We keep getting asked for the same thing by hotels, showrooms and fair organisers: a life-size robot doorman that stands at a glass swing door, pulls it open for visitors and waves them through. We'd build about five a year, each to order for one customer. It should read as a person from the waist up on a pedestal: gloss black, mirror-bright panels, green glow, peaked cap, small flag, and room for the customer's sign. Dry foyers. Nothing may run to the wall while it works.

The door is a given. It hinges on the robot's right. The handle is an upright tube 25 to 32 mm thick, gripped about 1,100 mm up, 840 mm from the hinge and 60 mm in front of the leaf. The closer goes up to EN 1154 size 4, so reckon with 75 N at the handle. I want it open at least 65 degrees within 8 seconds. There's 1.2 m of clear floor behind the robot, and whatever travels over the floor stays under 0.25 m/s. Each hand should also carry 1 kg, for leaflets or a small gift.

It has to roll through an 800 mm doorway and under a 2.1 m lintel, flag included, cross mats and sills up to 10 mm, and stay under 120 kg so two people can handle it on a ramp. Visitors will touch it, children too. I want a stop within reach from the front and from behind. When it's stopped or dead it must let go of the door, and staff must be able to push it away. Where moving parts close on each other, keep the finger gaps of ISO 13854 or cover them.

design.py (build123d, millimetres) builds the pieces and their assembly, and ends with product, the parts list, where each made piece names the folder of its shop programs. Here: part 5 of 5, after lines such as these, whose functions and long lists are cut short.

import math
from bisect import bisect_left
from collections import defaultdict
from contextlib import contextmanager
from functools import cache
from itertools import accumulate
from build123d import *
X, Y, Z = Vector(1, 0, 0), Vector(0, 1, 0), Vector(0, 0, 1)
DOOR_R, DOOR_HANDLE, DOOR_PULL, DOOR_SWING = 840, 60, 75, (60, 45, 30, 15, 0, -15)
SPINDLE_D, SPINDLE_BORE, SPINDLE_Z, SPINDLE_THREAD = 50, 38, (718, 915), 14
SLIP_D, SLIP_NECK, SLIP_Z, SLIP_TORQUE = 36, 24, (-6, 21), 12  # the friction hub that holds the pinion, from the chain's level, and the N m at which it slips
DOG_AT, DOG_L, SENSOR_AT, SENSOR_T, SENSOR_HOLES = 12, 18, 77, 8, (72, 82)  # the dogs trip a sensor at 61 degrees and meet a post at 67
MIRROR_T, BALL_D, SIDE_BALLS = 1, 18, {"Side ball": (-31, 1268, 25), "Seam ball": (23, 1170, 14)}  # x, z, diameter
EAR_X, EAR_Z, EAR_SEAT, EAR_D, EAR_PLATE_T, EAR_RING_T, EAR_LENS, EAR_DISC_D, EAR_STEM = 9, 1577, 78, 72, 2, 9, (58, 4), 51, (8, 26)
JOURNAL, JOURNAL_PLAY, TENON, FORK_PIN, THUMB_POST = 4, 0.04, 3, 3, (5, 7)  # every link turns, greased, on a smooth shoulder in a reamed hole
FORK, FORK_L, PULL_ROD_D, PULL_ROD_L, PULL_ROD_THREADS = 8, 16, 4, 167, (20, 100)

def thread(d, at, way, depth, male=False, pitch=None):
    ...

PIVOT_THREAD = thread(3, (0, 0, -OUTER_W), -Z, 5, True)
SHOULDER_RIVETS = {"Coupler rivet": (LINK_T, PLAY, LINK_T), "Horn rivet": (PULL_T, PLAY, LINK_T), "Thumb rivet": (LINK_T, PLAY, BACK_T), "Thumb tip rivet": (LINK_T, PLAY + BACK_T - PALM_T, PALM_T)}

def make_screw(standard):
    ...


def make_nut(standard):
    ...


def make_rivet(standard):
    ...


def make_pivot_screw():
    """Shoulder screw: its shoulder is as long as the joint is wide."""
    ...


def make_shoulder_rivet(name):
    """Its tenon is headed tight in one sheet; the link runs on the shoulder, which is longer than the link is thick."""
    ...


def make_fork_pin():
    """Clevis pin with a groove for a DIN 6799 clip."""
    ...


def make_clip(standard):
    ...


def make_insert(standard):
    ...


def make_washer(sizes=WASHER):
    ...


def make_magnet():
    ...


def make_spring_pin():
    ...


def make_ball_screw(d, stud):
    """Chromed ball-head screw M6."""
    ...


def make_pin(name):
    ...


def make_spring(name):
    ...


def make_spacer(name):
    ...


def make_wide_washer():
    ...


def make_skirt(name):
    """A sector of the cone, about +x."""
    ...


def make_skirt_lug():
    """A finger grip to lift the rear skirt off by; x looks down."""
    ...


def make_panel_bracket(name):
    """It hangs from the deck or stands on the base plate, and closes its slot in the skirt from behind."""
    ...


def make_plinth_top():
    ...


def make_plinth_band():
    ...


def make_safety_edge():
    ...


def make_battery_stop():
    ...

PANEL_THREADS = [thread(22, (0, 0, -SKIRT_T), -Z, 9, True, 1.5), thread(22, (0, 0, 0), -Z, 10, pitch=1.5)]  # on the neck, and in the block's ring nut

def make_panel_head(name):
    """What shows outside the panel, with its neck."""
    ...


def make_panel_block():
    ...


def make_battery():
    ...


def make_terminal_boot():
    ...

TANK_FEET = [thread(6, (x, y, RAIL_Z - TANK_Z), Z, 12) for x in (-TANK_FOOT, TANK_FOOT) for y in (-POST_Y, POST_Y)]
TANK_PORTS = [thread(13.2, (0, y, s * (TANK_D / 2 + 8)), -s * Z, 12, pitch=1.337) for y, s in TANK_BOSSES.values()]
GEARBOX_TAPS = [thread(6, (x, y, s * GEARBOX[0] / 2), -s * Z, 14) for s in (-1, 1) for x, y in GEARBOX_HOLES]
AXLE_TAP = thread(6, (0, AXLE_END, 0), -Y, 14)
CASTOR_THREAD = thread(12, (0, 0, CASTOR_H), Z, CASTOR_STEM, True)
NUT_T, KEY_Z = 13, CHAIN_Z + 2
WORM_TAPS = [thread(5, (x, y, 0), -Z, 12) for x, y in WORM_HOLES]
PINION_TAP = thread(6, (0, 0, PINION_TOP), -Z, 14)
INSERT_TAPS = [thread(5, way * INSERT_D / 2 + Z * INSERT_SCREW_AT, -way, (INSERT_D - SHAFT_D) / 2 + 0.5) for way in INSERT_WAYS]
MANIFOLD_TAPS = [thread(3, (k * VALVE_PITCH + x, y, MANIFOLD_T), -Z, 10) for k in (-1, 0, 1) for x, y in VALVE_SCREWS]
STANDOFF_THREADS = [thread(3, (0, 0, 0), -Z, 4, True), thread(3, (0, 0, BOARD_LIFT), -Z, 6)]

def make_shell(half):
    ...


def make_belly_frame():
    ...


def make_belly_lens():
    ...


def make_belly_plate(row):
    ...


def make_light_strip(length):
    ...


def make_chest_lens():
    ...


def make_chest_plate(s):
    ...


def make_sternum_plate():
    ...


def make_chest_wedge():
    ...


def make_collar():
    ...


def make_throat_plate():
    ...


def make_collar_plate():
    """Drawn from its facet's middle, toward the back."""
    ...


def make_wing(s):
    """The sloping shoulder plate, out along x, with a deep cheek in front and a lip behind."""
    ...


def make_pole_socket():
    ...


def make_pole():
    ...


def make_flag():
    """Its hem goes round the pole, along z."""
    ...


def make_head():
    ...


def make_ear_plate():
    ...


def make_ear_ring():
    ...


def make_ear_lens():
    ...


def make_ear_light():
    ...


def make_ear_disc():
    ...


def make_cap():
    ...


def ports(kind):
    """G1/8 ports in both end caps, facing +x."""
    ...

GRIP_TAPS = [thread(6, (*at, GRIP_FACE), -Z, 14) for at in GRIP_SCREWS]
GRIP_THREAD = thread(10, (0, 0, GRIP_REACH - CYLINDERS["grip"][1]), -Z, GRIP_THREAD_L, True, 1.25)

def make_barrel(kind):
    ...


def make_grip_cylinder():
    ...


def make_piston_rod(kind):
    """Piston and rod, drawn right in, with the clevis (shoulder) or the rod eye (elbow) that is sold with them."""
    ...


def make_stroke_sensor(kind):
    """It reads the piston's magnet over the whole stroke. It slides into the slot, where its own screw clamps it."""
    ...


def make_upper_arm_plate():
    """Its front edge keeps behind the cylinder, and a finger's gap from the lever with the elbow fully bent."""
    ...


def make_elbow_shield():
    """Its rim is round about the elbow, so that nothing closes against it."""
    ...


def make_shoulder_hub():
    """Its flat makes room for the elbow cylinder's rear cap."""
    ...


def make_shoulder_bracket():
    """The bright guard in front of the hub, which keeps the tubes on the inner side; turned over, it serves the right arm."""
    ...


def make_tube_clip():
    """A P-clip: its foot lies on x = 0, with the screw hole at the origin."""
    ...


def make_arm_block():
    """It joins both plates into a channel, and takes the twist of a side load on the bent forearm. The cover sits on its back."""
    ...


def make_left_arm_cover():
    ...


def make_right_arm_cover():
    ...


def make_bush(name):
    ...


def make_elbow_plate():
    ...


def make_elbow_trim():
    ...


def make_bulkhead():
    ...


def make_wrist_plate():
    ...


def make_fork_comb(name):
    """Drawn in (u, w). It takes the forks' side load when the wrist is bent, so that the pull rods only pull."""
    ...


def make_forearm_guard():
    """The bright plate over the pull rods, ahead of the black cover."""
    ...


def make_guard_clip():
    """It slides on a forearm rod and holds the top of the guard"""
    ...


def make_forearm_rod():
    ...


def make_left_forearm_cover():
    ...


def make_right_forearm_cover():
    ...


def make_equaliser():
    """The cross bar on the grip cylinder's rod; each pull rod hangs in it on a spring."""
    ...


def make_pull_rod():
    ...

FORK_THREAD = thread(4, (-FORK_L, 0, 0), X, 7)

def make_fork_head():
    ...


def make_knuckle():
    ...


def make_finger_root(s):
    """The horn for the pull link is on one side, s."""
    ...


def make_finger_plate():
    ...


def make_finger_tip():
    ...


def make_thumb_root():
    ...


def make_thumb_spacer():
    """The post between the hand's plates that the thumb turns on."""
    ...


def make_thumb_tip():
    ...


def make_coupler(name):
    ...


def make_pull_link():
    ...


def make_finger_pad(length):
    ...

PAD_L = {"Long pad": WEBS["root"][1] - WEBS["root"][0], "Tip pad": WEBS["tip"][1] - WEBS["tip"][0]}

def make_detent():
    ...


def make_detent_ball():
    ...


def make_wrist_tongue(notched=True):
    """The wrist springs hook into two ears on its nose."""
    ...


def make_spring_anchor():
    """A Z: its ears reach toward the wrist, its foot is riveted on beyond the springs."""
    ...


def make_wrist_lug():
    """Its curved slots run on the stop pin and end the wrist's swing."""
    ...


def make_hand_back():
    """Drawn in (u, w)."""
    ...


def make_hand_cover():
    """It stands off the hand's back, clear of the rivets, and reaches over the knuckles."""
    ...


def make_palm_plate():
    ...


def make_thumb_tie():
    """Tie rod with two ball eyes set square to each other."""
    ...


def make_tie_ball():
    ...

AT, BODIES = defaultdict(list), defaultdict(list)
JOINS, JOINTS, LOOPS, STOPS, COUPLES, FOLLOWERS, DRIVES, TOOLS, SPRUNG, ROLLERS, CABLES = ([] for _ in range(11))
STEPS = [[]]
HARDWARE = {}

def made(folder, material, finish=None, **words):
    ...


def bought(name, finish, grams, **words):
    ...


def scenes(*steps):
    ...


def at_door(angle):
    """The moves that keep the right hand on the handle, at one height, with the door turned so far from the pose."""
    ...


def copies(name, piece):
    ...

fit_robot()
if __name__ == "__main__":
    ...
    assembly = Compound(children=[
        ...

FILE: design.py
        *copies("Lock nut M6", make_nut("ISO10511 M6")),  # Lock nut M6
        *copies("Seam ball", make_ball_screw(SIDE_BALLS["Seam ball"][2], 12)),  # Seam ball
        *copies("Chest light", make_light_strip(100)),  # Chest light
        *copies("Belly light", make_light_strip(240)),  # Belly light
        *copies("Belly frame", make_belly_frame()),  # Belly frame
        *copies("Magnet 6x3", make_magnet()),  # Magnet 6x3
        *copies("Wide washer", make_wide_washer()),  # Wide washer
        *copies("Belly lens", make_belly_lens()),  # Belly lens
        *copies("Lower belly plate", make_belly_plate(0)),  # Lower belly plate
        *copies("Middle belly plate", make_belly_plate(1)),  # Middle belly plate
        *copies("Upper belly plate", make_belly_plate(2)),  # Upper belly plate
        *copies("Chest ball", make_ball_screw(BALL_D, 25)),  # Chest ball
        *copies("Chest lens", make_chest_lens()),  # Chest lens
        *copies("Left chest plate", make_chest_plate(1)),  # Left chest plate
        *copies("Right chest plate", make_chest_plate(-1)),  # Right chest plate
        *copies("Sternum plate", make_sternum_plate()),  # Sternum plate
        *copies("Chest wedge", make_chest_wedge()),  # Chest wedge
        *copies("Collar", make_collar()),  # Collar
        *copies("Washer M4", make_washer()),  # Washer M4
        *copies("Throat plate", make_throat_plate()),  # Throat plate
        *copies("Collar plate", make_collar_plate()),  # Collar plate
        *copies("Left wing", make_wing(1)),  # Left wing
        *copies("Right wing", make_wing(-1)),  # Right wing
        *copies("Head", make_head()),  # Head
        *copies("Insert M8x12", make_insert("INSERT M8x12")),  # Insert M8x12
        *copies("Ear plate", make_ear_plate()),  # Ear plate
        *copies("Tapping screw 3.5x13", make_screw("TAPPING 3.5x13")),  # Tapping screw 3.5x13
        *copies("Ear light", make_ear_light()),  # Ear light
        *copies("Ear ring", make_ear_ring()),  # Ear ring
        *copies("Button screw M3x4", make_screw("ISO7380 M3x4")),  # Button screw M3x4
        *copies("Ear lens", make_ear_lens()),  # Ear lens
        *copies("Ear disc", make_ear_disc()),  # Ear disc
        *copies("Button screw M5x20", make_screw("ISO7380 M5x20")),  # Button screw M5x20
        *copies("Cap", make_cap()),  # Cap
        *copies("Back shell", make_shell("back")),  # Back shell
        *copies("Pole socket", make_pole_socket()),  # Pole socket
        *copies("Button screw M4x14", make_screw("ISO7380 M4x14")),  # Button screw M4x14

        *copies("Stop button", make_panel_head("Stop button")),  # Stop button
        *copies("Stop button block", make_panel_block()),  # Stop button block
        *copies("Button screw M6x16 black", make_screw("ISO7380 M6x16")),  # Button screw M6x16 black
        *copies("Flag pole", make_pole()),  # Flag pole
        *copies("Flag", make_flag()),  # Flag
        *copies("Battery", make_battery()),  # Battery
        *copies("Terminal boot", make_terminal_boot()),  # Terminal boot
        *copies("Battery stop", make_battery_stop()),  # Battery stop
        *copies("Plinth top", make_plinth_top()),  # Plinth top
        *copies("Plinth band", make_plinth_band()),  # Plinth band
        *copies("Safety edge", make_safety_edge()),  # Safety edge
        *copies("Tapping screw 3.5x13 black", make_screw("TAPPING 3.5x13")),  # Tapping screw 3.5x13 black
        *copies("Side skirt", make_skirt("Side skirt")),  # Side skirt
        *copies("Button screw M5x10 black", make_screw("ISO7380 M5x10")),  # Button screw M5x10 black
        *copies("Rear skirt", make_skirt("Rear skirt")),  # Rear skirt
        *copies("Skirt lug", make_skirt_lug()),  # Skirt lug
        *copies("Switch bracket", make_panel_bracket("Switch bracket")),  # Switch bracket
        *copies("Service bracket", make_panel_bracket("Service bracket")),  # Service bracket
        *copies("Isolator", make_panel_head("Isolator")),  # Isolator
        *copies("Isolator block", make_panel_block()),  # Isolator block
        *copies("Charge socket", make_panel_head("Charge socket")),  # Charge socket
        *copies("Charge socket block", make_panel_block()),  # Charge socket block
        *copies("Reset button", make_panel_head("Reset button")),  # Reset button
        *copies("Reset button block", make_panel_block()),  # Reset button block
        *copies("Drain cock", make_panel_head("Drain cock")),  # Drain cock
        *copies("Drain cock block", make_panel_block()),  # Drain cock block
        *copies("Release knob", make_panel_head("Release knob")),  # Release knob
        *copies("Release knob block", make_panel_block()),  # Release knob block
        *copies("Front skirt", make_skirt("Front skirt")),  # Front skirt
        *copies("Sign panel", make_skirt("Sign panel")),  # Sign panel
        *copies("Wrist tongue", make_wrist_tongue()),  # Wrist tongue
        *copies("Wrist bush", make_bush("Wrist bush")),  # Wrist bush
        *copies("Detent ball", make_detent_ball()),  # Detent ball
        *copies("Wrist detent", make_detent()),  # Wrist detent
        *copies("Hand back", make_hand_back()),  # Hand back
        *copies("Wrist lug", make_wrist_lug()),  # Wrist lug
        *copies("Spring anchor", make_spring_anchor()),  # Spring anchor
        *copies("Rivet 3x5", make_rivet("RIVET 3x5")),  # Rivet 3x5
        *copies("Stop pin", make_spring_pin()),  # Stop pin
        *copies("Wrist pin", make_pin("Wrist pin")),  # Wrist pin
        *copies("Clip 5", make_clip("DIN6799 5")),  # Clip 5
        *copies("Wrist spring", make_spring("Wrist spring")),  # Wrist spring
        *copies("Finger root A", make_finger_root(1)),  # Finger root A
        *copies("Long pad", make_finger_pad(PAD_L["Long pad"])),  # Long pad
        *copies("Finger tip", make_finger_tip()),  # Finger tip
        *copies("Tip pad", make_finger_pad(PAD_L["Tip pad"])),  # Tip pad
        *copies("Short coupler", make_coupler("Short coupler")),  # Short coupler
        *copies("Coupler rivet", make_shoulder_rivet("Coupler rivet")),  # Coupler rivet
        *copies("Finger plate", make_finger_plate()),  # Finger plate
        *copies("Pivot screw", make_pivot_screw()),  # Pivot screw
        *copies("Lock nut M3", make_nut("ISO10511 M3")),  # Lock nut M3
        *copies("Knuckle", make_knuckle()),  # Knuckle
        *copies("Long coupler", make_coupler("Long coupler")),  # Long coupler
        *copies("Pull link", make_pull_link()),  # Pull link
        *copies("Horn rivet", make_shoulder_rivet("Horn rivet")),  # Horn rivet
        *copies("Fork head", make_fork_head()),  # Fork head
        *copies("Fork pin", make_fork_pin()),  # Fork pin
        *copies("Clip 2.3", make_clip("DIN6799 2.3")),  # Clip 2.3
        *copies("Rivet 3x4.5", make_rivet("RIVET 3x4.5")),  # Rivet 3x4.5
        *copies("Finger root B", make_finger_root(-1)),  # Finger root B
        *copies("Thumb root", make_thumb_root()),  # Thumb root
        *copies("Thumb tie", make_thumb_tie()),  # Thumb tie
        *copies("Tie ball", make_tie_ball()),  # Tie ball
        *copies("Button screw M3x18", make_screw("ISO7380 M3x18")),  # Button screw M3x18
        *copies("Button screw M3x22", make_screw("ISO7380 M3x22")),  # Button screw M3x22
        *copies("Thumb tip", make_thumb_tip()),  # Thumb tip
        *copies("Thumb coupler", make_coupler("Thumb coupler")),  # Thumb coupler
        *copies("Thumb rivet", make_shoulder_rivet("Thumb rivet")),  # Thumb rivet
        *copies("Thumb tip rivet", make_shoulder_rivet("Thumb tip rivet")),  # Thumb tip rivet
        *copies("Palm spacer", make_spacer("Palm spacer")),  # Palm spacer
        *copies("Thumb spacer", make_thumb_spacer()),  # Thumb spacer
        *copies("Palm plate", make_palm_plate()),  # Palm plate
        *copies("Button screw M3x35", make_screw("ISO7380 M3x35")),  # Button screw M3x35
        *copies("Cover spacer", make_spacer("Cover spacer")),  # Cover spacer
        *copies("Hand cover", make_hand_cover()),  # Hand cover
        *copies("Button screw M3x5", make_screw("ISO7380 M3x5")),  # Button screw M3x5
        *copies("Dome nut M3", make_nut("DIN1587 M3")),  # Dome nut M3
        *copies("Pull rod", make_pull_rod()),  # Pull rod
        *copies("Thin nut M4", make_nut("ISO4035 M4")),  # Thin nut M4
        *copies("Wrist plate", make_wrist_plate()),  # Wrist plate
        *copies("Narrow comb", make_fork_comb("Narrow comb")),  # Narrow comb
        *copies("Wide comb", make_fork_comb("Wide comb")),  # Wide comb
        *copies("Cap screw M3x20", make_screw("ISO4762 M3x20")),  # Cap screw M3x20
        *copies("Cap screw M4x20", make_screw("ISO4762 M4x20")),  # Cap screw M4x20
        *copies("Equaliser", make_equaliser()),  # Equaliser
        *copies("Grip spring", make_spring("Grip spring")),  # Grip spring
        *copies("Forearm rod", make_forearm_rod()),  # Forearm rod
        *copies("Guard clip", make_guard_clip()),  # Guard clip
        *copies("Grip cylinder", make_grip_cylinder()),  # Grip cylinder
        *copies("Grip piston", make_piston_rod("grip")),  # Grip piston
        *copies("Grip sensor", make_stroke_sensor("grip")),  # Grip sensor
        *copies("Bulkhead", make_bulkhead()),  # Bulkhead
        *copies("Cap screw M6x20", make_screw("ISO4762 M6x20")),  # Cap screw M6x20
        *copies("Thin nut M10x1.25", make_nut("ISO4035 M10x1.25")),  # Thin nut M10x1.25
        *copies("Elbow plate", make_elbow_plate()),  # Elbow plate
        *copies("Elbow trim", make_elbow_trim()),  # Elbow trim
        *copies("Forearm guard", make_forearm_guard()),  # Forearm guard
        *copies("Button screw M4x8", make_screw("ISO7380 M4x8")),  # Button screw M4x8
        *copies("Left forearm cover", make_left_forearm_cover()),  # Left forearm cover
        *copies("Button screw M4x8 black", make_screw("ISO7380 M4x8")),  # Button screw M4x8 black
        *copies("Button screw M4x10 black", make_screw("ISO7380 M4x10")),  # Button screw M4x10 black
        *copies("Elbow cylinder", make_barrel("elbow")),  # Elbow cylinder
        *copies("Elbow piston", make_piston_rod("elbow")),  # Elbow piston
        *copies("Shoulder hub", make_shoulder_hub()),  # Shoulder hub
        *copies("Arm block", make_arm_block()),  # Arm block
        *copies("Anchor spacer", make_spacer("Anchor spacer")),  # Anchor spacer
        *copies("Upper arm plate", make_upper_arm_plate()),  # Upper arm plate
        *copies("Elbow bush", make_bush("Elbow bush")),  # Elbow bush
        *copies("Anchor pin", make_pin("Anchor pin")),  # Anchor pin
        *copies("Shoulder bracket", make_shoulder_bracket()),  # Shoulder bracket
        *copies("Button screw M4x6", make_screw("ISO7380 M4x6")),  # Button screw M4x6
        *copies("Dome nut M4", make_nut("DIN1587 M4")),  # Dome nut M4
        *copies("Button screw M5x60", make_screw("ISO7380 M5x60")),  # Button screw M5x60
        *copies("Elbow pin", make_pin("Elbow pin")),  # Elbow pin
        *copies("Clip 7", make_clip("DIN6799 7")),  # Clip 7
        *copies("Lever spacer", make_spacer("Lever spacer")),  # Lever spacer
        *copies("Lever pin", make_pin("Lever pin")),  # Lever pin
        *copies("Shield spacer", make_spacer("Shield spacer")),  # Shield spacer
        *copies("Elbow shield", make_elbow_shield()),  # Elbow shield
        *copies("Button screw M5x25", make_screw("ISO7380 M5x25")),  # Button screw M5x25
        *copies("Left arm cover", make_left_arm_cover()),  # Left arm cover
        *copies("Tube clip", make_tube_clip()),  # Tube clip
        *copies("Right forearm cover", make_right_forearm_cover()),  # Right forearm cover
        *copies("Right arm cover", make_right_arm_cover()),  # Right arm cover
    ])

    product = {
        "name": "Door-opening promotional robot",
        "yearly": 5,
        "pieces": {
            "Base plate": made("base_plate", "mild steel S235", "black paint"),
            "Side rail": made("side_rail", "mild steel S235", "black paint"),
            "Cross rail": made("cross_rail", "mild steel S235", "black paint"),
            "Castor boss": made("castor_boss", "mild steel S235", "black paint"),
            "Rim": made("rim", "mild steel S235", "black paint"),
            "Rim stub": made("rim_stub", "mild steel S235", "black paint"),
            "Rim strut": made("rim_strut", "mild steel S235", "black paint"),
            "Bumper bar": made("bumper_bar", "mild steel S235", "black paint"),
            "Swing hanger": made("swing_hanger", "mild steel S235", "black paint"),
            "Post": made("post", "mild steel S235", "black paint"),
            "Post sleeve": made("post_sleeve", "mild steel S235", "black paint"),
            "Tank rail": made("tank_rail", "mild steel S235", "black paint"),
            "Rail sleeve": made("rail_sleeve", "mild steel S235", "black paint"),
            "Deck": made("deck", "mild steel S235", "black paint"),
            "Lead grommet": bought("rubber grommet for a 6.6 hole", "black rubber", 0.3, material="rubber"),
            "Cable grommet": bought("rubber grommet for a 24 hole", "black rubber", 2, material="rubber"),
            "Spring seat": made("spring_seat", "acetal (POM)", "black plastic"),
            "Swing arm": made("swing_arm", "mild steel S235", "zinc steel"),
            "Wheel spring": made("wheel_spring", "spring steel", "blackened steel"),
            "Swing pin": made("swing_pin", "stainless steel 303"),
            "Wheel gearmotor": bought("geared DC motor 24 V 100 W, worm 60:1, with brake, encoder and freewheel clutch", "dark grey paint", 2700, threads=GEARBOX_TAPS),
            "Wheel shaft": bought("geared DC motor 24 V 100 W, worm 60:1, with brake, encoder and freewheel clutch", "steel", 220, threads=[AXLE_TAP]),
            "Battery stop": made("battery_stop", "stainless steel 304"),
            "Wheel hub": bought("rubber-tyred wheel 160 x 40, bore 15 keyed", "aluminium", 450),
            "Tyre": bought("rubber-tyred wheel 160 x 40, bore 15 keyed", "black rubber", 360, material="rubber"),
            "Shaft washer": made("shaft_washer", "stainless steel 304"),
            "Castor head": bought("swivel castor 100, 128 high, 100 kg, with M12 x 25 stem", "zinc steel", 110, threads=[CASTOR_THREAD]),
            "Castor fork": bought("swivel castor 100, 128 high, 100 kg, with M12 x 25 stem", "zinc steel", 260),
            "Castor wheel": bought("swivel castor 100, 128 high, 100 kg, with M12 x 25 stem", "grey rubber", 190),
            "Compressor": bought("piston compressor 24 V 200 W 10 bar on rubber mounts", "aluminium", 2300),
            "Limit sensor": bought("inductive proximity sensor 24 V, 4 mm range", "yellow plastic", 15),
            "Waist housing": made("waist_housing", "aluminium 6061-T6"),
            "Bearing spacer": made("bearing_spacer", "aluminium 6061-T6"),
            "Waist bearing": bought("ball bearing 6010-2RS", "steel", 170),
            "Waist bearing ring": bought("ball bearing 6010-2RS", "steel", 90),
            "Coupling nut": bought("coupling nut DIN 6334 M6 x 18", "zinc steel", 8, threads=[thread(6, (0, 0, 0), Z, DOG_L)]),
            "Spindle": made("spindle", "structural steel S355", "blackened steel", threads=[thread(SPINDLE_D, (0, 0, SPINDLE_Z[0]), Z, SPINDLE_THREAD + 2, True, 1.5)]),
            "Spindle flange": made("spindle_flange", "mild steel S235", "blackened steel"),
            "Waist key": bought("parallel key DIN 6885 14 x 6 x 20", "steel", 11),
            "Chain wheel": bought("sprocket 06B 45 teeth, bore 50 keyed", "blackened steel", 690),
            "Spindle nut": bought("shaft nut KMK 10, M50 x 1.5, with locking screw", "steel", 140, threads=[thread(SPINDLE_D, (0, 0, 0), Z, NUT_T, pitch=1.5)]),
            "Waist gearmotor": bought("geared DC motor 24 V 60 W, spur 5:1 and worm 60:1, with encoder", "dark grey paint", 1750, threads=WORM_TAPS),
            "Waist gear shaft": bought("geared DC motor 24 V 60 W, spur 5:1 and worm 60:1, with encoder", "steel", 170, threads=[PINION_TAP]),
            "Motor plate": made("motor_plate", "aluminium 6061-T6"),
            "Slip hub": bought(f"friction torque limiter 36, set to {SLIP_TORQUE} N m, bore 14 keyed, with sprocket 06B 15 teeth", "blackened steel", 135),
            "Chain pinion": bought(f"friction torque limiter 36, set to {SLIP_TORQUE} N m, bore 14 keyed, with sprocket 06B 15 teeth", "blackened steel", 45),
            "Motor spacer": made("motor_spacer", "aluminium 6061-T6"),
            "Chain": bought("roller chain 06B, 56 links", "steel", 200),
            "Lid": made("lid", "ABS", "#08080a plastic"),
            "Light ring": made("light_ring", "acrylic", "#19e65a plastic"),
            "Waist light": bought("LED strip 12 V 2 W green, 470 long", "#19e65a plastic", 8),
            "Waist band": made("waist_band", "acrylic", "#08080a plastic"),
            "Top band": made("top_band", "acrylic", "#08080a plastic"),
            "Tank": bought("air receiver 10 l, 11 bar", "blue paint", 4200, threads=TANK_FEET + TANK_PORTS),
            "Relief valve": bought("relief valve G1/4 9 bar", "brass", 45, threads=[thread(13.2, (0, 0, 0), -Z, 9, True, 1.337)]),
            "Pressure switch": bought("pressure switch G1/4 6 to 8 bar, 24 V 20 A", "brass", 70, threads=[thread(13.2, (0, 0, 0), -Z, 9, True, 1.337)]),
            "Check valve": bought("self-unloading check valve G1/4, 200 C, with hose elbow", "brass", 50, threads=[thread(13.2, (0, 0, 0), -Z, 9, True, 1.337)]),
            "Tank outlet": bought("push-in elbow G1/4 x 8", "brass", 25, threads=[thread(13.2, (0, 0, 0), -Z, 9, True, 1.337)]),
            "Drain elbow": bought("push-in elbow G1/4 x 8", "brass", 25, threads=[thread(13.2, (0, 0, 0), -Z, 9, True, 1.337)]),
            "Electrics tray": made("electrics_tray", "aluminium 5052-H32"),
            "Motor driver": bought("DC motor driver 24 V 15 A with encoder input, brake output and RS-485", "aluminium", 90),
            "Contactor": bought("contactor 24 V coil, 50 A DC, with holding contact", "black plastic", 220),
            "Fuse holder": bought("two-way fuse holder with 40 A and 7.5 A fuses", "black plastic", 40),
            "Converter": bought("DC converter 24 V to 12 V 3 A", "aluminium", 80),
            "Terminal block": bought("terminal block 18 way 40 A with blade fuses", "grey plastic", 90),
            "Radio receiver": bought("radio receiver 433 MHz 12 V with stop relay and 5 V serial output", "black plastic", 25),
            "Air tray": made("air_tray", "aluminium 5052-H32"),
            "Tube grommet": bought("rubber grommet for a 18 hole", "black rubber", 1, material="rubber"),
            "Filter regulator": bought("filter regulator G1/4 with gauge, set to 5 bar", "aluminium", 320),
            "Dump valve": bought("soft-start dump valve G1/4 24 V 3 W", "aluminium", 300),
            "Spine foot": made("spine_foot", "mild steel S235", "black paint"),
            "Spine": made("spine", "mild steel S235", "black paint"),
            "Shoulder beam": made("shoulder_beam", "mild steel S235", "black paint"),
            "Spine sleeve": made("spine_sleeve", "mild steel S235", "black paint"),
            "Neck post": made("neck_post", "mild steel S235", "black paint"),
            "Inner rib": made("inner_rib", "mild steel S235", "black paint"),
            "Outer rib": made("outer_rib", "mild steel S235", "black paint"),
            "Flange bearing": bought("flanged ball bearing KFL004", "zinc steel", 95),
            "Bearing insert": bought("flanged ball bearing KFL004", "steel", 45, threads=INSERT_TAPS),
            "Tube guide": made("tube_guide", "ABS", "black plastic"),
            "Crank spacer": made("crank_spacer", "stainless steel 304"),
            "Shoulder shaft": made("shoulder_shaft", "steel C45", "blackened steel"),
            "Crank key": bought("parallel key DIN 6885 B 6 x 6 x 12", "steel", 3.4),
            "Hub key": bought("parallel key DIN 6885 A 6 x 6 x 32", "steel", 9),
            "Crank": made("crank", "steel C45", "blackened steel"),
            "Shoulder cylinder": bought("air cylinder 40 x 80, double-acting, with rod clevis", "aluminium", 560, threads=ports("shoulder")),
            "Shoulder piston": bought("air cylinder 40 x 80, double-acting, with rod clevis", "steel", 420),
            "Throttle": bought("two-way throttle G1/8 x 6", "nickel", 20, threads=[thread(9.7, (0, 0, 0), -Z, 4.5, True, 0.907)]),
            "Arm sensor": bought("stroke sensor 24 V, 0 to 10 V over 80 mm, with clamp, for a 4 mm round slot", "black plastic", 3),
            "Grip sensor": bought("stroke sensor 24 V, 0 to 10 V over 25 mm, with clamp, for a 4 mm round slot", "black plastic", 1.3),
            "Crank pin": made("crank_pin", "stainless steel 303"),
            "Foot sleeve": made("foot_sleeve", "aluminium 6061-T6"),
            "Foot spacer": made("foot_spacer", "aluminium 6061-T6"),
            "Foot pin": made("foot_pin", "steel C45", "blackened steel"),
            "Back plate": made("back_plate", "aluminium 5052-H32"),
            "Manifold": bought("valve manifold, 3 stations, with silencers", "aluminium", 190, threads=MANIFOLD_TAPS),
            "Blanking plug": bought("blanking plug for an 8 mm push-in socket", "black plastic", 1),
            "Exhaust module": bought("residual-pressure exhaust module for one valve station", "aluminium", 28),
            "Grip valve": bought("solenoid valve 3/3, closed centre, with breather port, 24 V 2.5 W", "aluminium", 125),
            "Arm valve": bought("solenoid valve 5/3, closed centre, 24 V 2.5 W", "aluminium", 125),
            "Board standoff": bought("hexagon standoff M3 x 8, male and female", "brass", 2, threads=STANDOFF_THREADS),
            "Controller board": made("controller_board", "FR4", "green plastic"),
            "Front pillar": made("front_pillar", "aluminium 6061-T6"),
            "Back pillar": made("back_pillar", "aluminium 6061-T6"),
            "Front shell": made("front_shell", "ABS", "#08080a plastic"),
            "Side ball": bought("ball-head screw M6 x 12, ball 25", "chrome", 62, threads=[thread(6, (0, 0, 0), -Z, 12, True)]),
            "Seam ball": bought("ball-head screw M6 x 12, ball 14", "chrome", 14, threads=[thread(6, (0, 0, 0), -Z, 12, True)]),
            "Chest light": bought("LED strip 12 V 0.5 W green, 100 long", "#19e65a plastic", 3),
            "Belly light": bought("LED strip 12 V 1 W green, 240 long", "#19e65a plastic", 6),
            "Belly frame": made("belly_frame", "acrylic", "#08080a plastic"),
            "Wide washer": bought("wide washer ISO 7093 M6", "blackened steel", 2.7),
            "Belly lens": made("belly_lens", "acrylic", "#19e65a plastic"),
            "Lower belly plate": made("lower_belly_plate", "stainless steel 304", "chrome"),
            "Middle belly plate": made("middle_belly_plate", "stainless steel 304", "chrome"),
            "Upper belly plate": made("upper_belly_plate", "stainless steel 304", "chrome"),
            "Chest ball": bought("ball-head screw M6 x 25, ball 18", "chrome", 28, threads=[thread(6, (0, 0, 0), -Z, 25, True)]),
            "Chest lens": made("chest_lens", "acrylic", "#0c4a22 plastic"),
            "Left chest plate": made("left_chest_plate", "stainless steel 304", "chrome"),
            "Right chest plate": made("right_chest_plate", "stainless steel 304", "chrome"),
            "Sternum plate": made("sternum_plate", "stainless steel 304", "chrome"),
            "Chest wedge": made("chest_wedge", "stainless steel 304", "chrome"),
            "Collar": made("collar", "PA12", "black paint"),
            "Throat plate": made("throat_plate", "stainless steel 304", "chrome"),
            "Collar plate": made("collar_plate", "stainless steel 304", "chrome"),
            "Left wing": made("left_wing", "stainless steel 304", "chrome"),
            "Right wing": made("right_wing", "stainless steel 304", "chrome"),
            "Head": made("head", "PA12", "#eceef2 paint"),
            "Ear plate": made("ear_plate", "acrylic", "#08080a plastic"),
            "Ear light": bought("LED ring 12 V 0.5 W green, 46 across", "#19e65a plastic", 4),
            "Ear ring": made("ear_ring", "aluminium 6061-T6"),
            "Ear lens": made("ear_lens", "acrylic", "#19e65a plastic"),
            "Ear disc": made("ear_disc", "aluminium 6061-T6", threads=[thread(EAR_STEM[0], (0, 0, -EAR_STEM[1]), Z, EAR_STEM[1] - 6, True)]),
            "Cap": bought("peaked cap with strap", "#171a2b fabric", 85, material="fabric"),
            "Back shell": made("back_shell", "ABS", "#08080a plastic"),
            "Pole socket": made("pole_socket", "PA12", "black plastic"),
            "Flag pole": bought("glass-fibre rod 6 x 670", "#dcdce6 plastic", 36),
            "Flag": made("flag", "fabric", "#c8cce0 fabric"),
            "Battery": bought("sealed lead battery 12 V 33 Ah, with strap", "dark grey plastic", 10200),
            "Terminal boot": bought("rubber terminal boot for a 16 mm pole", "black rubber", 2, material="rubber"),
            "Battery clamp": made("battery_clamp", "stainless steel 304"),
            "Battery pad": bought("self-adhesive foam pad 30 x 56 x 6", "black foam", 1, material="foam"),
            "Plinth top": made("plinth_top", "aluminium 5052-H32", "#08080a paint"),
            "Plinth band": made("plinth_band", "ABS", "#08080a plastic"),
            "Safety edge": bought("self-adhesive safety edge 15 x 25 x 1310, normally closed switch 24 V 1 A", "black rubber", 270, material="rubber"),
            "Side skirt": made("side_skirt", "ABS", "#08080a plastic"),
            "Rear skirt": made("rear_skirt", "ABS", "#08080a plastic"),
            "Skirt lug": made("skirt_lug", "PA12", "black plastic"),
            "Switch bracket": made("switch_bracket", "aluminium 5052-H32", "black paint"),
            "Service bracket": made("service_bracket", "aluminium 5052-H32", "black paint"),
            "Stop button": bought("mushroom stop button 22 mm, latching, 24 V 6 A", "red plastic", 25, threads=PANEL_THREADS[:1]),
            "Stop button block": bought("mushroom stop button 22 mm, latching, 24 V 6 A", "black plastic", 30, threads=PANEL_THREADS[1:]),
            "Isolator": bought("isolator switch 22 mm 24 V 50 A", "black plastic", 25, threads=PANEL_THREADS[:1]),
            "Isolator block": bought("isolator switch 22 mm 24 V 50 A", "black plastic", 30, threads=PANEL_THREADS[1:]),
            "Charge socket": bought("charging socket 22 mm 24 V 5 A, with inhibit contact", "black plastic", 25, threads=PANEL_THREADS[:1]),
            "Charge socket block": bought("charging socket 22 mm 24 V 5 A, with inhibit contact", "black plastic", 30, threads=PANEL_THREADS[1:]),
            "Reset button": bought("push button 22 mm, 24 V 6 A", "blue plastic", 15, threads=PANEL_THREADS[:1]),
            "Reset button block": bought("push button 22 mm, 24 V 6 A", "black plastic", 30, threads=PANEL_THREADS[1:]),
            "Drain cock": bought("bulkhead drain cock 22 mm for 8 mm tube, 16 bar", "brass", 60, threads=PANEL_THREADS[:1]),
            "Drain cock block": bought("bulkhead drain cock 22 mm for 8 mm tube, 16 bar", "brass", 90, threads=PANEL_THREADS[1:]),
            "Release knob": bought("locking pull knob 22 mm for two Bowden cables", "yellow plastic", 25, threads=PANEL_THREADS[:1]),
            "Release knob block": bought("locking pull knob 22 mm for two Bowden cables", "black plastic", 30, threads=PANEL_THREADS[1:]),
            "Front skirt": made("front_skirt", "ABS", "#08080a plastic"),
            "Sign panel": made("sign_panel", "ABS", "#e4e4f0 plastic"),
            "Hand back": made("hand_back", "aluminium 6061-T6"),
            "Wrist lug": made("wrist_lug", "stainless steel 304"),
            "Spring anchor": made("spring_anchor", "stainless steel 304"),
            "Wrist tongue": made("wrist_tongue", "aluminium 6061-T6"),
            "Wrist bush": bought("sintered bronze bush 6 x 10 x 12", "bronze", 5, material="sintered bronze"),
            "Wrist detent": bought("double-ended ball plunger 5 x 15, 15 N", "steel", 1),
            "Detent ball": bought("double-ended ball plunger 5 x 15, 15 N", "steel", 0.26),
            "Stop pin": bought("slotted spring pin ISO 8752 3 x 20", "blackened steel", 0.7),
            "Wrist pin": made("wrist_pin", "stainless steel 303"),
            "Wrist spring": made("wrist_spring", "spring steel", "blackened steel"),
            "Finger root A": made("finger_root_a", "stainless steel 304"),
            "Long pad": made("long_pad", "rubber NBR", "black rubber"),
            "Finger tip": made("finger_tip", "stainless steel 304"),
            "Tip pad": made("tip_pad", "rubber NBR", "black rubber"),
            "Short coupler": made("short_coupler", "stainless steel 304"),
            "Finger plate": made("finger_plate", "stainless steel 304"),
            "Knuckle": made("knuckle", "stainless steel 304"),
            "Long coupler": made("long_coupler", "stainless steel 304"),
            "Pull link": made("pull_link", "stainless steel 304"),
            "Pivot screw": bought("shoulder screw 4 x 16, M3, hardened", "steel", 2.4, threads=[PIVOT_THREAD]),
            **{name: bought(f"shoulder rivet {JOURNAL} x {link + gap:g}, tenon {TENON} for {sheet:g} mm sheet", "zinc steel", 0.6, set=True) for name, (link, gap, sheet) in SHOULDER_RIVETS.items()},
            "Fork pin": bought("grooved clevis pin 3 x 10", "zinc steel", 0.7),
            "Fork head": bought("fork head M4, 3 mm pin", "zinc steel", 6, threads=[FORK_THREAD]),
            "Finger root B": made("finger_root_b", "stainless steel 304"),
            "Thumb root": made("thumb_root", "stainless steel 304"),
            "Thumb tie": bought("tie rod with two ball eyes M3", "steel", 6),
            "Tie ball": bought("tie rod with two ball eyes M3", "steel", 1.5),
            "Thumb tip": made("thumb_tip", "stainless steel 304"),
            "Thumb coupler": made("thumb_coupler", "stainless steel 304"),
            "Palm spacer": made("palm_spacer", "aluminium 6061-T6"),
            "Thumb spacer": made("thumb_spacer", "stainless steel 303"),
            "Palm plate": made("palm_plate", "aluminium 6061-T6"),
            "Cover spacer": made("cover_spacer", "aluminium 6061-T6"),
            "Hand cover": made("hand_cover", "ABS", "#08080a plastic"),
            "Pull rod": made("pull_rod", "stainless steel 304", threads=[thread(4, (0, 0, 0), Z, PULL_ROD_THREADS[0], True), thread(4, (0, 0, PULL_ROD_L), -Z, PULL_ROD_THREADS[1], True)]),
            "Wrist plate": made("wrist_plate", "aluminium 6061-T6"),
            "Narrow comb": made("narrow_comb", "aluminium 6061-T6"),
            "Wide comb": made("wide_comb", "aluminium 6061-T6"),
            "Equaliser": made("equaliser", "aluminium 6061-T6"),
            "Grip spring": made("grip_spring", "spring steel", "blackened steel"),
            "Forearm rod": made("forearm_rod", "aluminium 6061-T6"),
            "Grip cylinder": bought("compact air cylinder ISO 21287 40 x 25, single-acting, pulling, with 35 to 50 N return spring, with extended rod", "aluminium", 320, threads=ports("grip") + GRIP_TAPS),
            "Grip piston": bought("compact air cylinder ISO 21287 40 x 25, single-acting, pulling, with 35 to 50 N return spring, with extended rod", "steel", 200, threads=[GRIP_THREAD]),
            "Bulkhead": made("bulkhead", "aluminium 6061-T6"),
            "Elbow plate": made("elbow_plate", "aluminium 6061-T6"),
            "Elbow trim": made("elbow_trim", "stainless steel 304", "chrome"),
            "Guard clip": made("guard_clip", "aluminium 6061-T6"),
            "Forearm guard": made("forearm_guard", "stainless steel 304"),
            "Left forearm cover": made("left_forearm_cover", "ABS", "#08080a plastic"),
            "Elbow cylinder": bought("air cylinder 40 x 80, double-acting, with rod eye", "#17171a paint", 560, threads=ports("elbow")),
            "Elbow piston": bought("air cylinder 40 x 80, double-acting, with rod eye", "steel", 400),
            "Shoulder hub": made("shoulder_hub", "aluminium 6061-T6", "#17171a paint"),
            "Arm block": made("arm_block", "aluminium 6061-T6"),
            "Anchor spacer": made("anchor_spacer", "aluminium 6061-T6"),
            "Upper arm plate": made("upper_arm_plate", "aluminium 6061-T6", "#17171a paint"),
            "Elbow bush": bought("sintered bronze bush 8 x 12 x 5", "bronze", 2.2, material="sintered bronze"),
            "Anchor pin": made("anchor_pin", "stainless steel 303"),
            "Shoulder bracket": made("shoulder_bracket", "stainless steel 304", "chrome"),
            "Elbow pin": made("elbow_pin", "stainless steel 303"),
            "Lever spacer": made("lever_spacer", "aluminium 6061-T6"),
            "Lever pin": made("lever_pin", "stainless steel 303"),
            "Shield spacer": made("shield_spacer", "aluminium 6061-T6"),
            "Elbow shield": made("elbow_shield", "PC", "clear"),
            "Left arm cover": made("left_arm_cover", "ABS", "#08080a plastic"),
            "Tube clip": bought("P-clip 24, stainless", "chrome", 7),
            "Right forearm cover": made("right_forearm_cover", "ABS", "#08080a plastic"),
            "Right arm cover": made("right_arm_cover", "ABS", "#08080a plastic"),
            **HARDWARE},
        "bodies": dict(BODIES), "joins": JOINS, "joints": JOINTS, "loops": LOOPS, "stops": STOPS, "couples": COUPLES, "followers": FOLLOWERS, "springs": SPRUNG,
        "drives": DRIVES, "tools": TOOLS, "order": STEPS[0],
        # 24 V, 40 A: two 12 V 33 Ah batteries in series, fuse, isolator, terminal block (6 mm2). Each thinner cable leaves the block by a blade fuse of
        #   its own: converter 3 A, trunk 3 A, stop circuit 1 A, compressor 15 A, dump valve 1 A.
        # Charging, 29.4 V, 5 A: the socket's plus goes by its own 7.5 A fuse straight to the batteries, so they charge with the isolator off. The charger stands outside.
        # Switched 24 V, 35 A: the contactor. It feeds the three 15 A motor drivers and, by the block, the pressure switch and compressor (9 A, 2 x 2.5 mm2),
        #   the dump valve (0.13 A, returned through the board) and the valves' coils (0.1 A each).
        # Stop circuit: both stop buttons, both safety edges, the radio's stop relay and the charging socket's inhibit contact lie in series with the contactor's
        #   coil and its own holding contact. Once it has dropped, only the reset button, across that contact, pulls it in again.
        # 12 V, 3 A: the converter, for the radio and the lights. 5 V, 0.1 A: the controller board's own regulator, which takes 9 to 72 V.
        # Wheel motors (5 A, 12 A peak) with brakes and encoders: the outer drivers, one grey 7 mm cable each. The brakes close without power;
        #   the release knob opens both freewheel clutches, and the robot can be pushed.
        # Waist motor (3.5 A, 8 A peak), its encoder and both limit sensors: the middle driver, a 7 mm cable and two 3 mm leads.
        # The trunk (8 mm, eight cores, through the spindle) brings 24 V, switched 24 V, 12 V, 0 V, the drivers' RS-485 pair, the radio's data and the dump valve's return to the board.
        #   The three drivers speak only when the controller asks them; the radio has an input of its own.
        #   When the switched rail falls, the board's outputs are reset and the controller is told, so no stroke goes on after a stop.
        # Six valves of two coils: the board's transistors, a 3-core lead each. Six stroke sensors: its analogue inputs, a 3-core lead each.
        # Belly, chest and ear lights: two more outputs, a red and a black lead each.
        # The controller stops each cylinder at taught readings, and keeps a hand open while it is beside the skirt. The dump valve is open only while the board's
        #   fifteenth output holds it: when a stroke sensor shows a stall, or the board loses power, it drops and every cylinder is vented.
        # Air: compressor, check valve, tank (6 to 8 bar), regulator (5 bar), dump valve, spindle, both manifolds, plug. A stop brakes the wheels and
        #   vents the line; the exhaust modules then vent every cylinder: the hands spring open, and the arms go slack and sink through their throttles.
        "cables": CABLES,
        "rolls": {"along": [-1, 0, 0], "wheels": ROLLERS},
        "show": [{"light": True, "seconds": 0.3},
                 *scenes((1.8, {**at_door(DOOR_SWING[0]), "right grip": -8}),
                         (0.5, {"right grip": 2}),
                         *((0.6, at_door(angle)) for angle in DOOR_SWING[1:]),
                         (1, {"left shoulder": 60, "left elbow": 60}),
                         (0.4, {"left grip": 18}),
                         (0.4, {"left grip": 0}),
                         (1.2, {**at_door(0), "left shoulder": 0, "left elbow": 0, "right grip": 0}))],
        "carries": [{"on": ["Palm plate-2"], "newtons": DOOR_PULL, "way": [-1, 0, 0]}],
        "spec": {"grams": 103000, "volts": 24, "watts": 500, "loads": [{"in": "Tank-1", "bar": 8}]},
    }
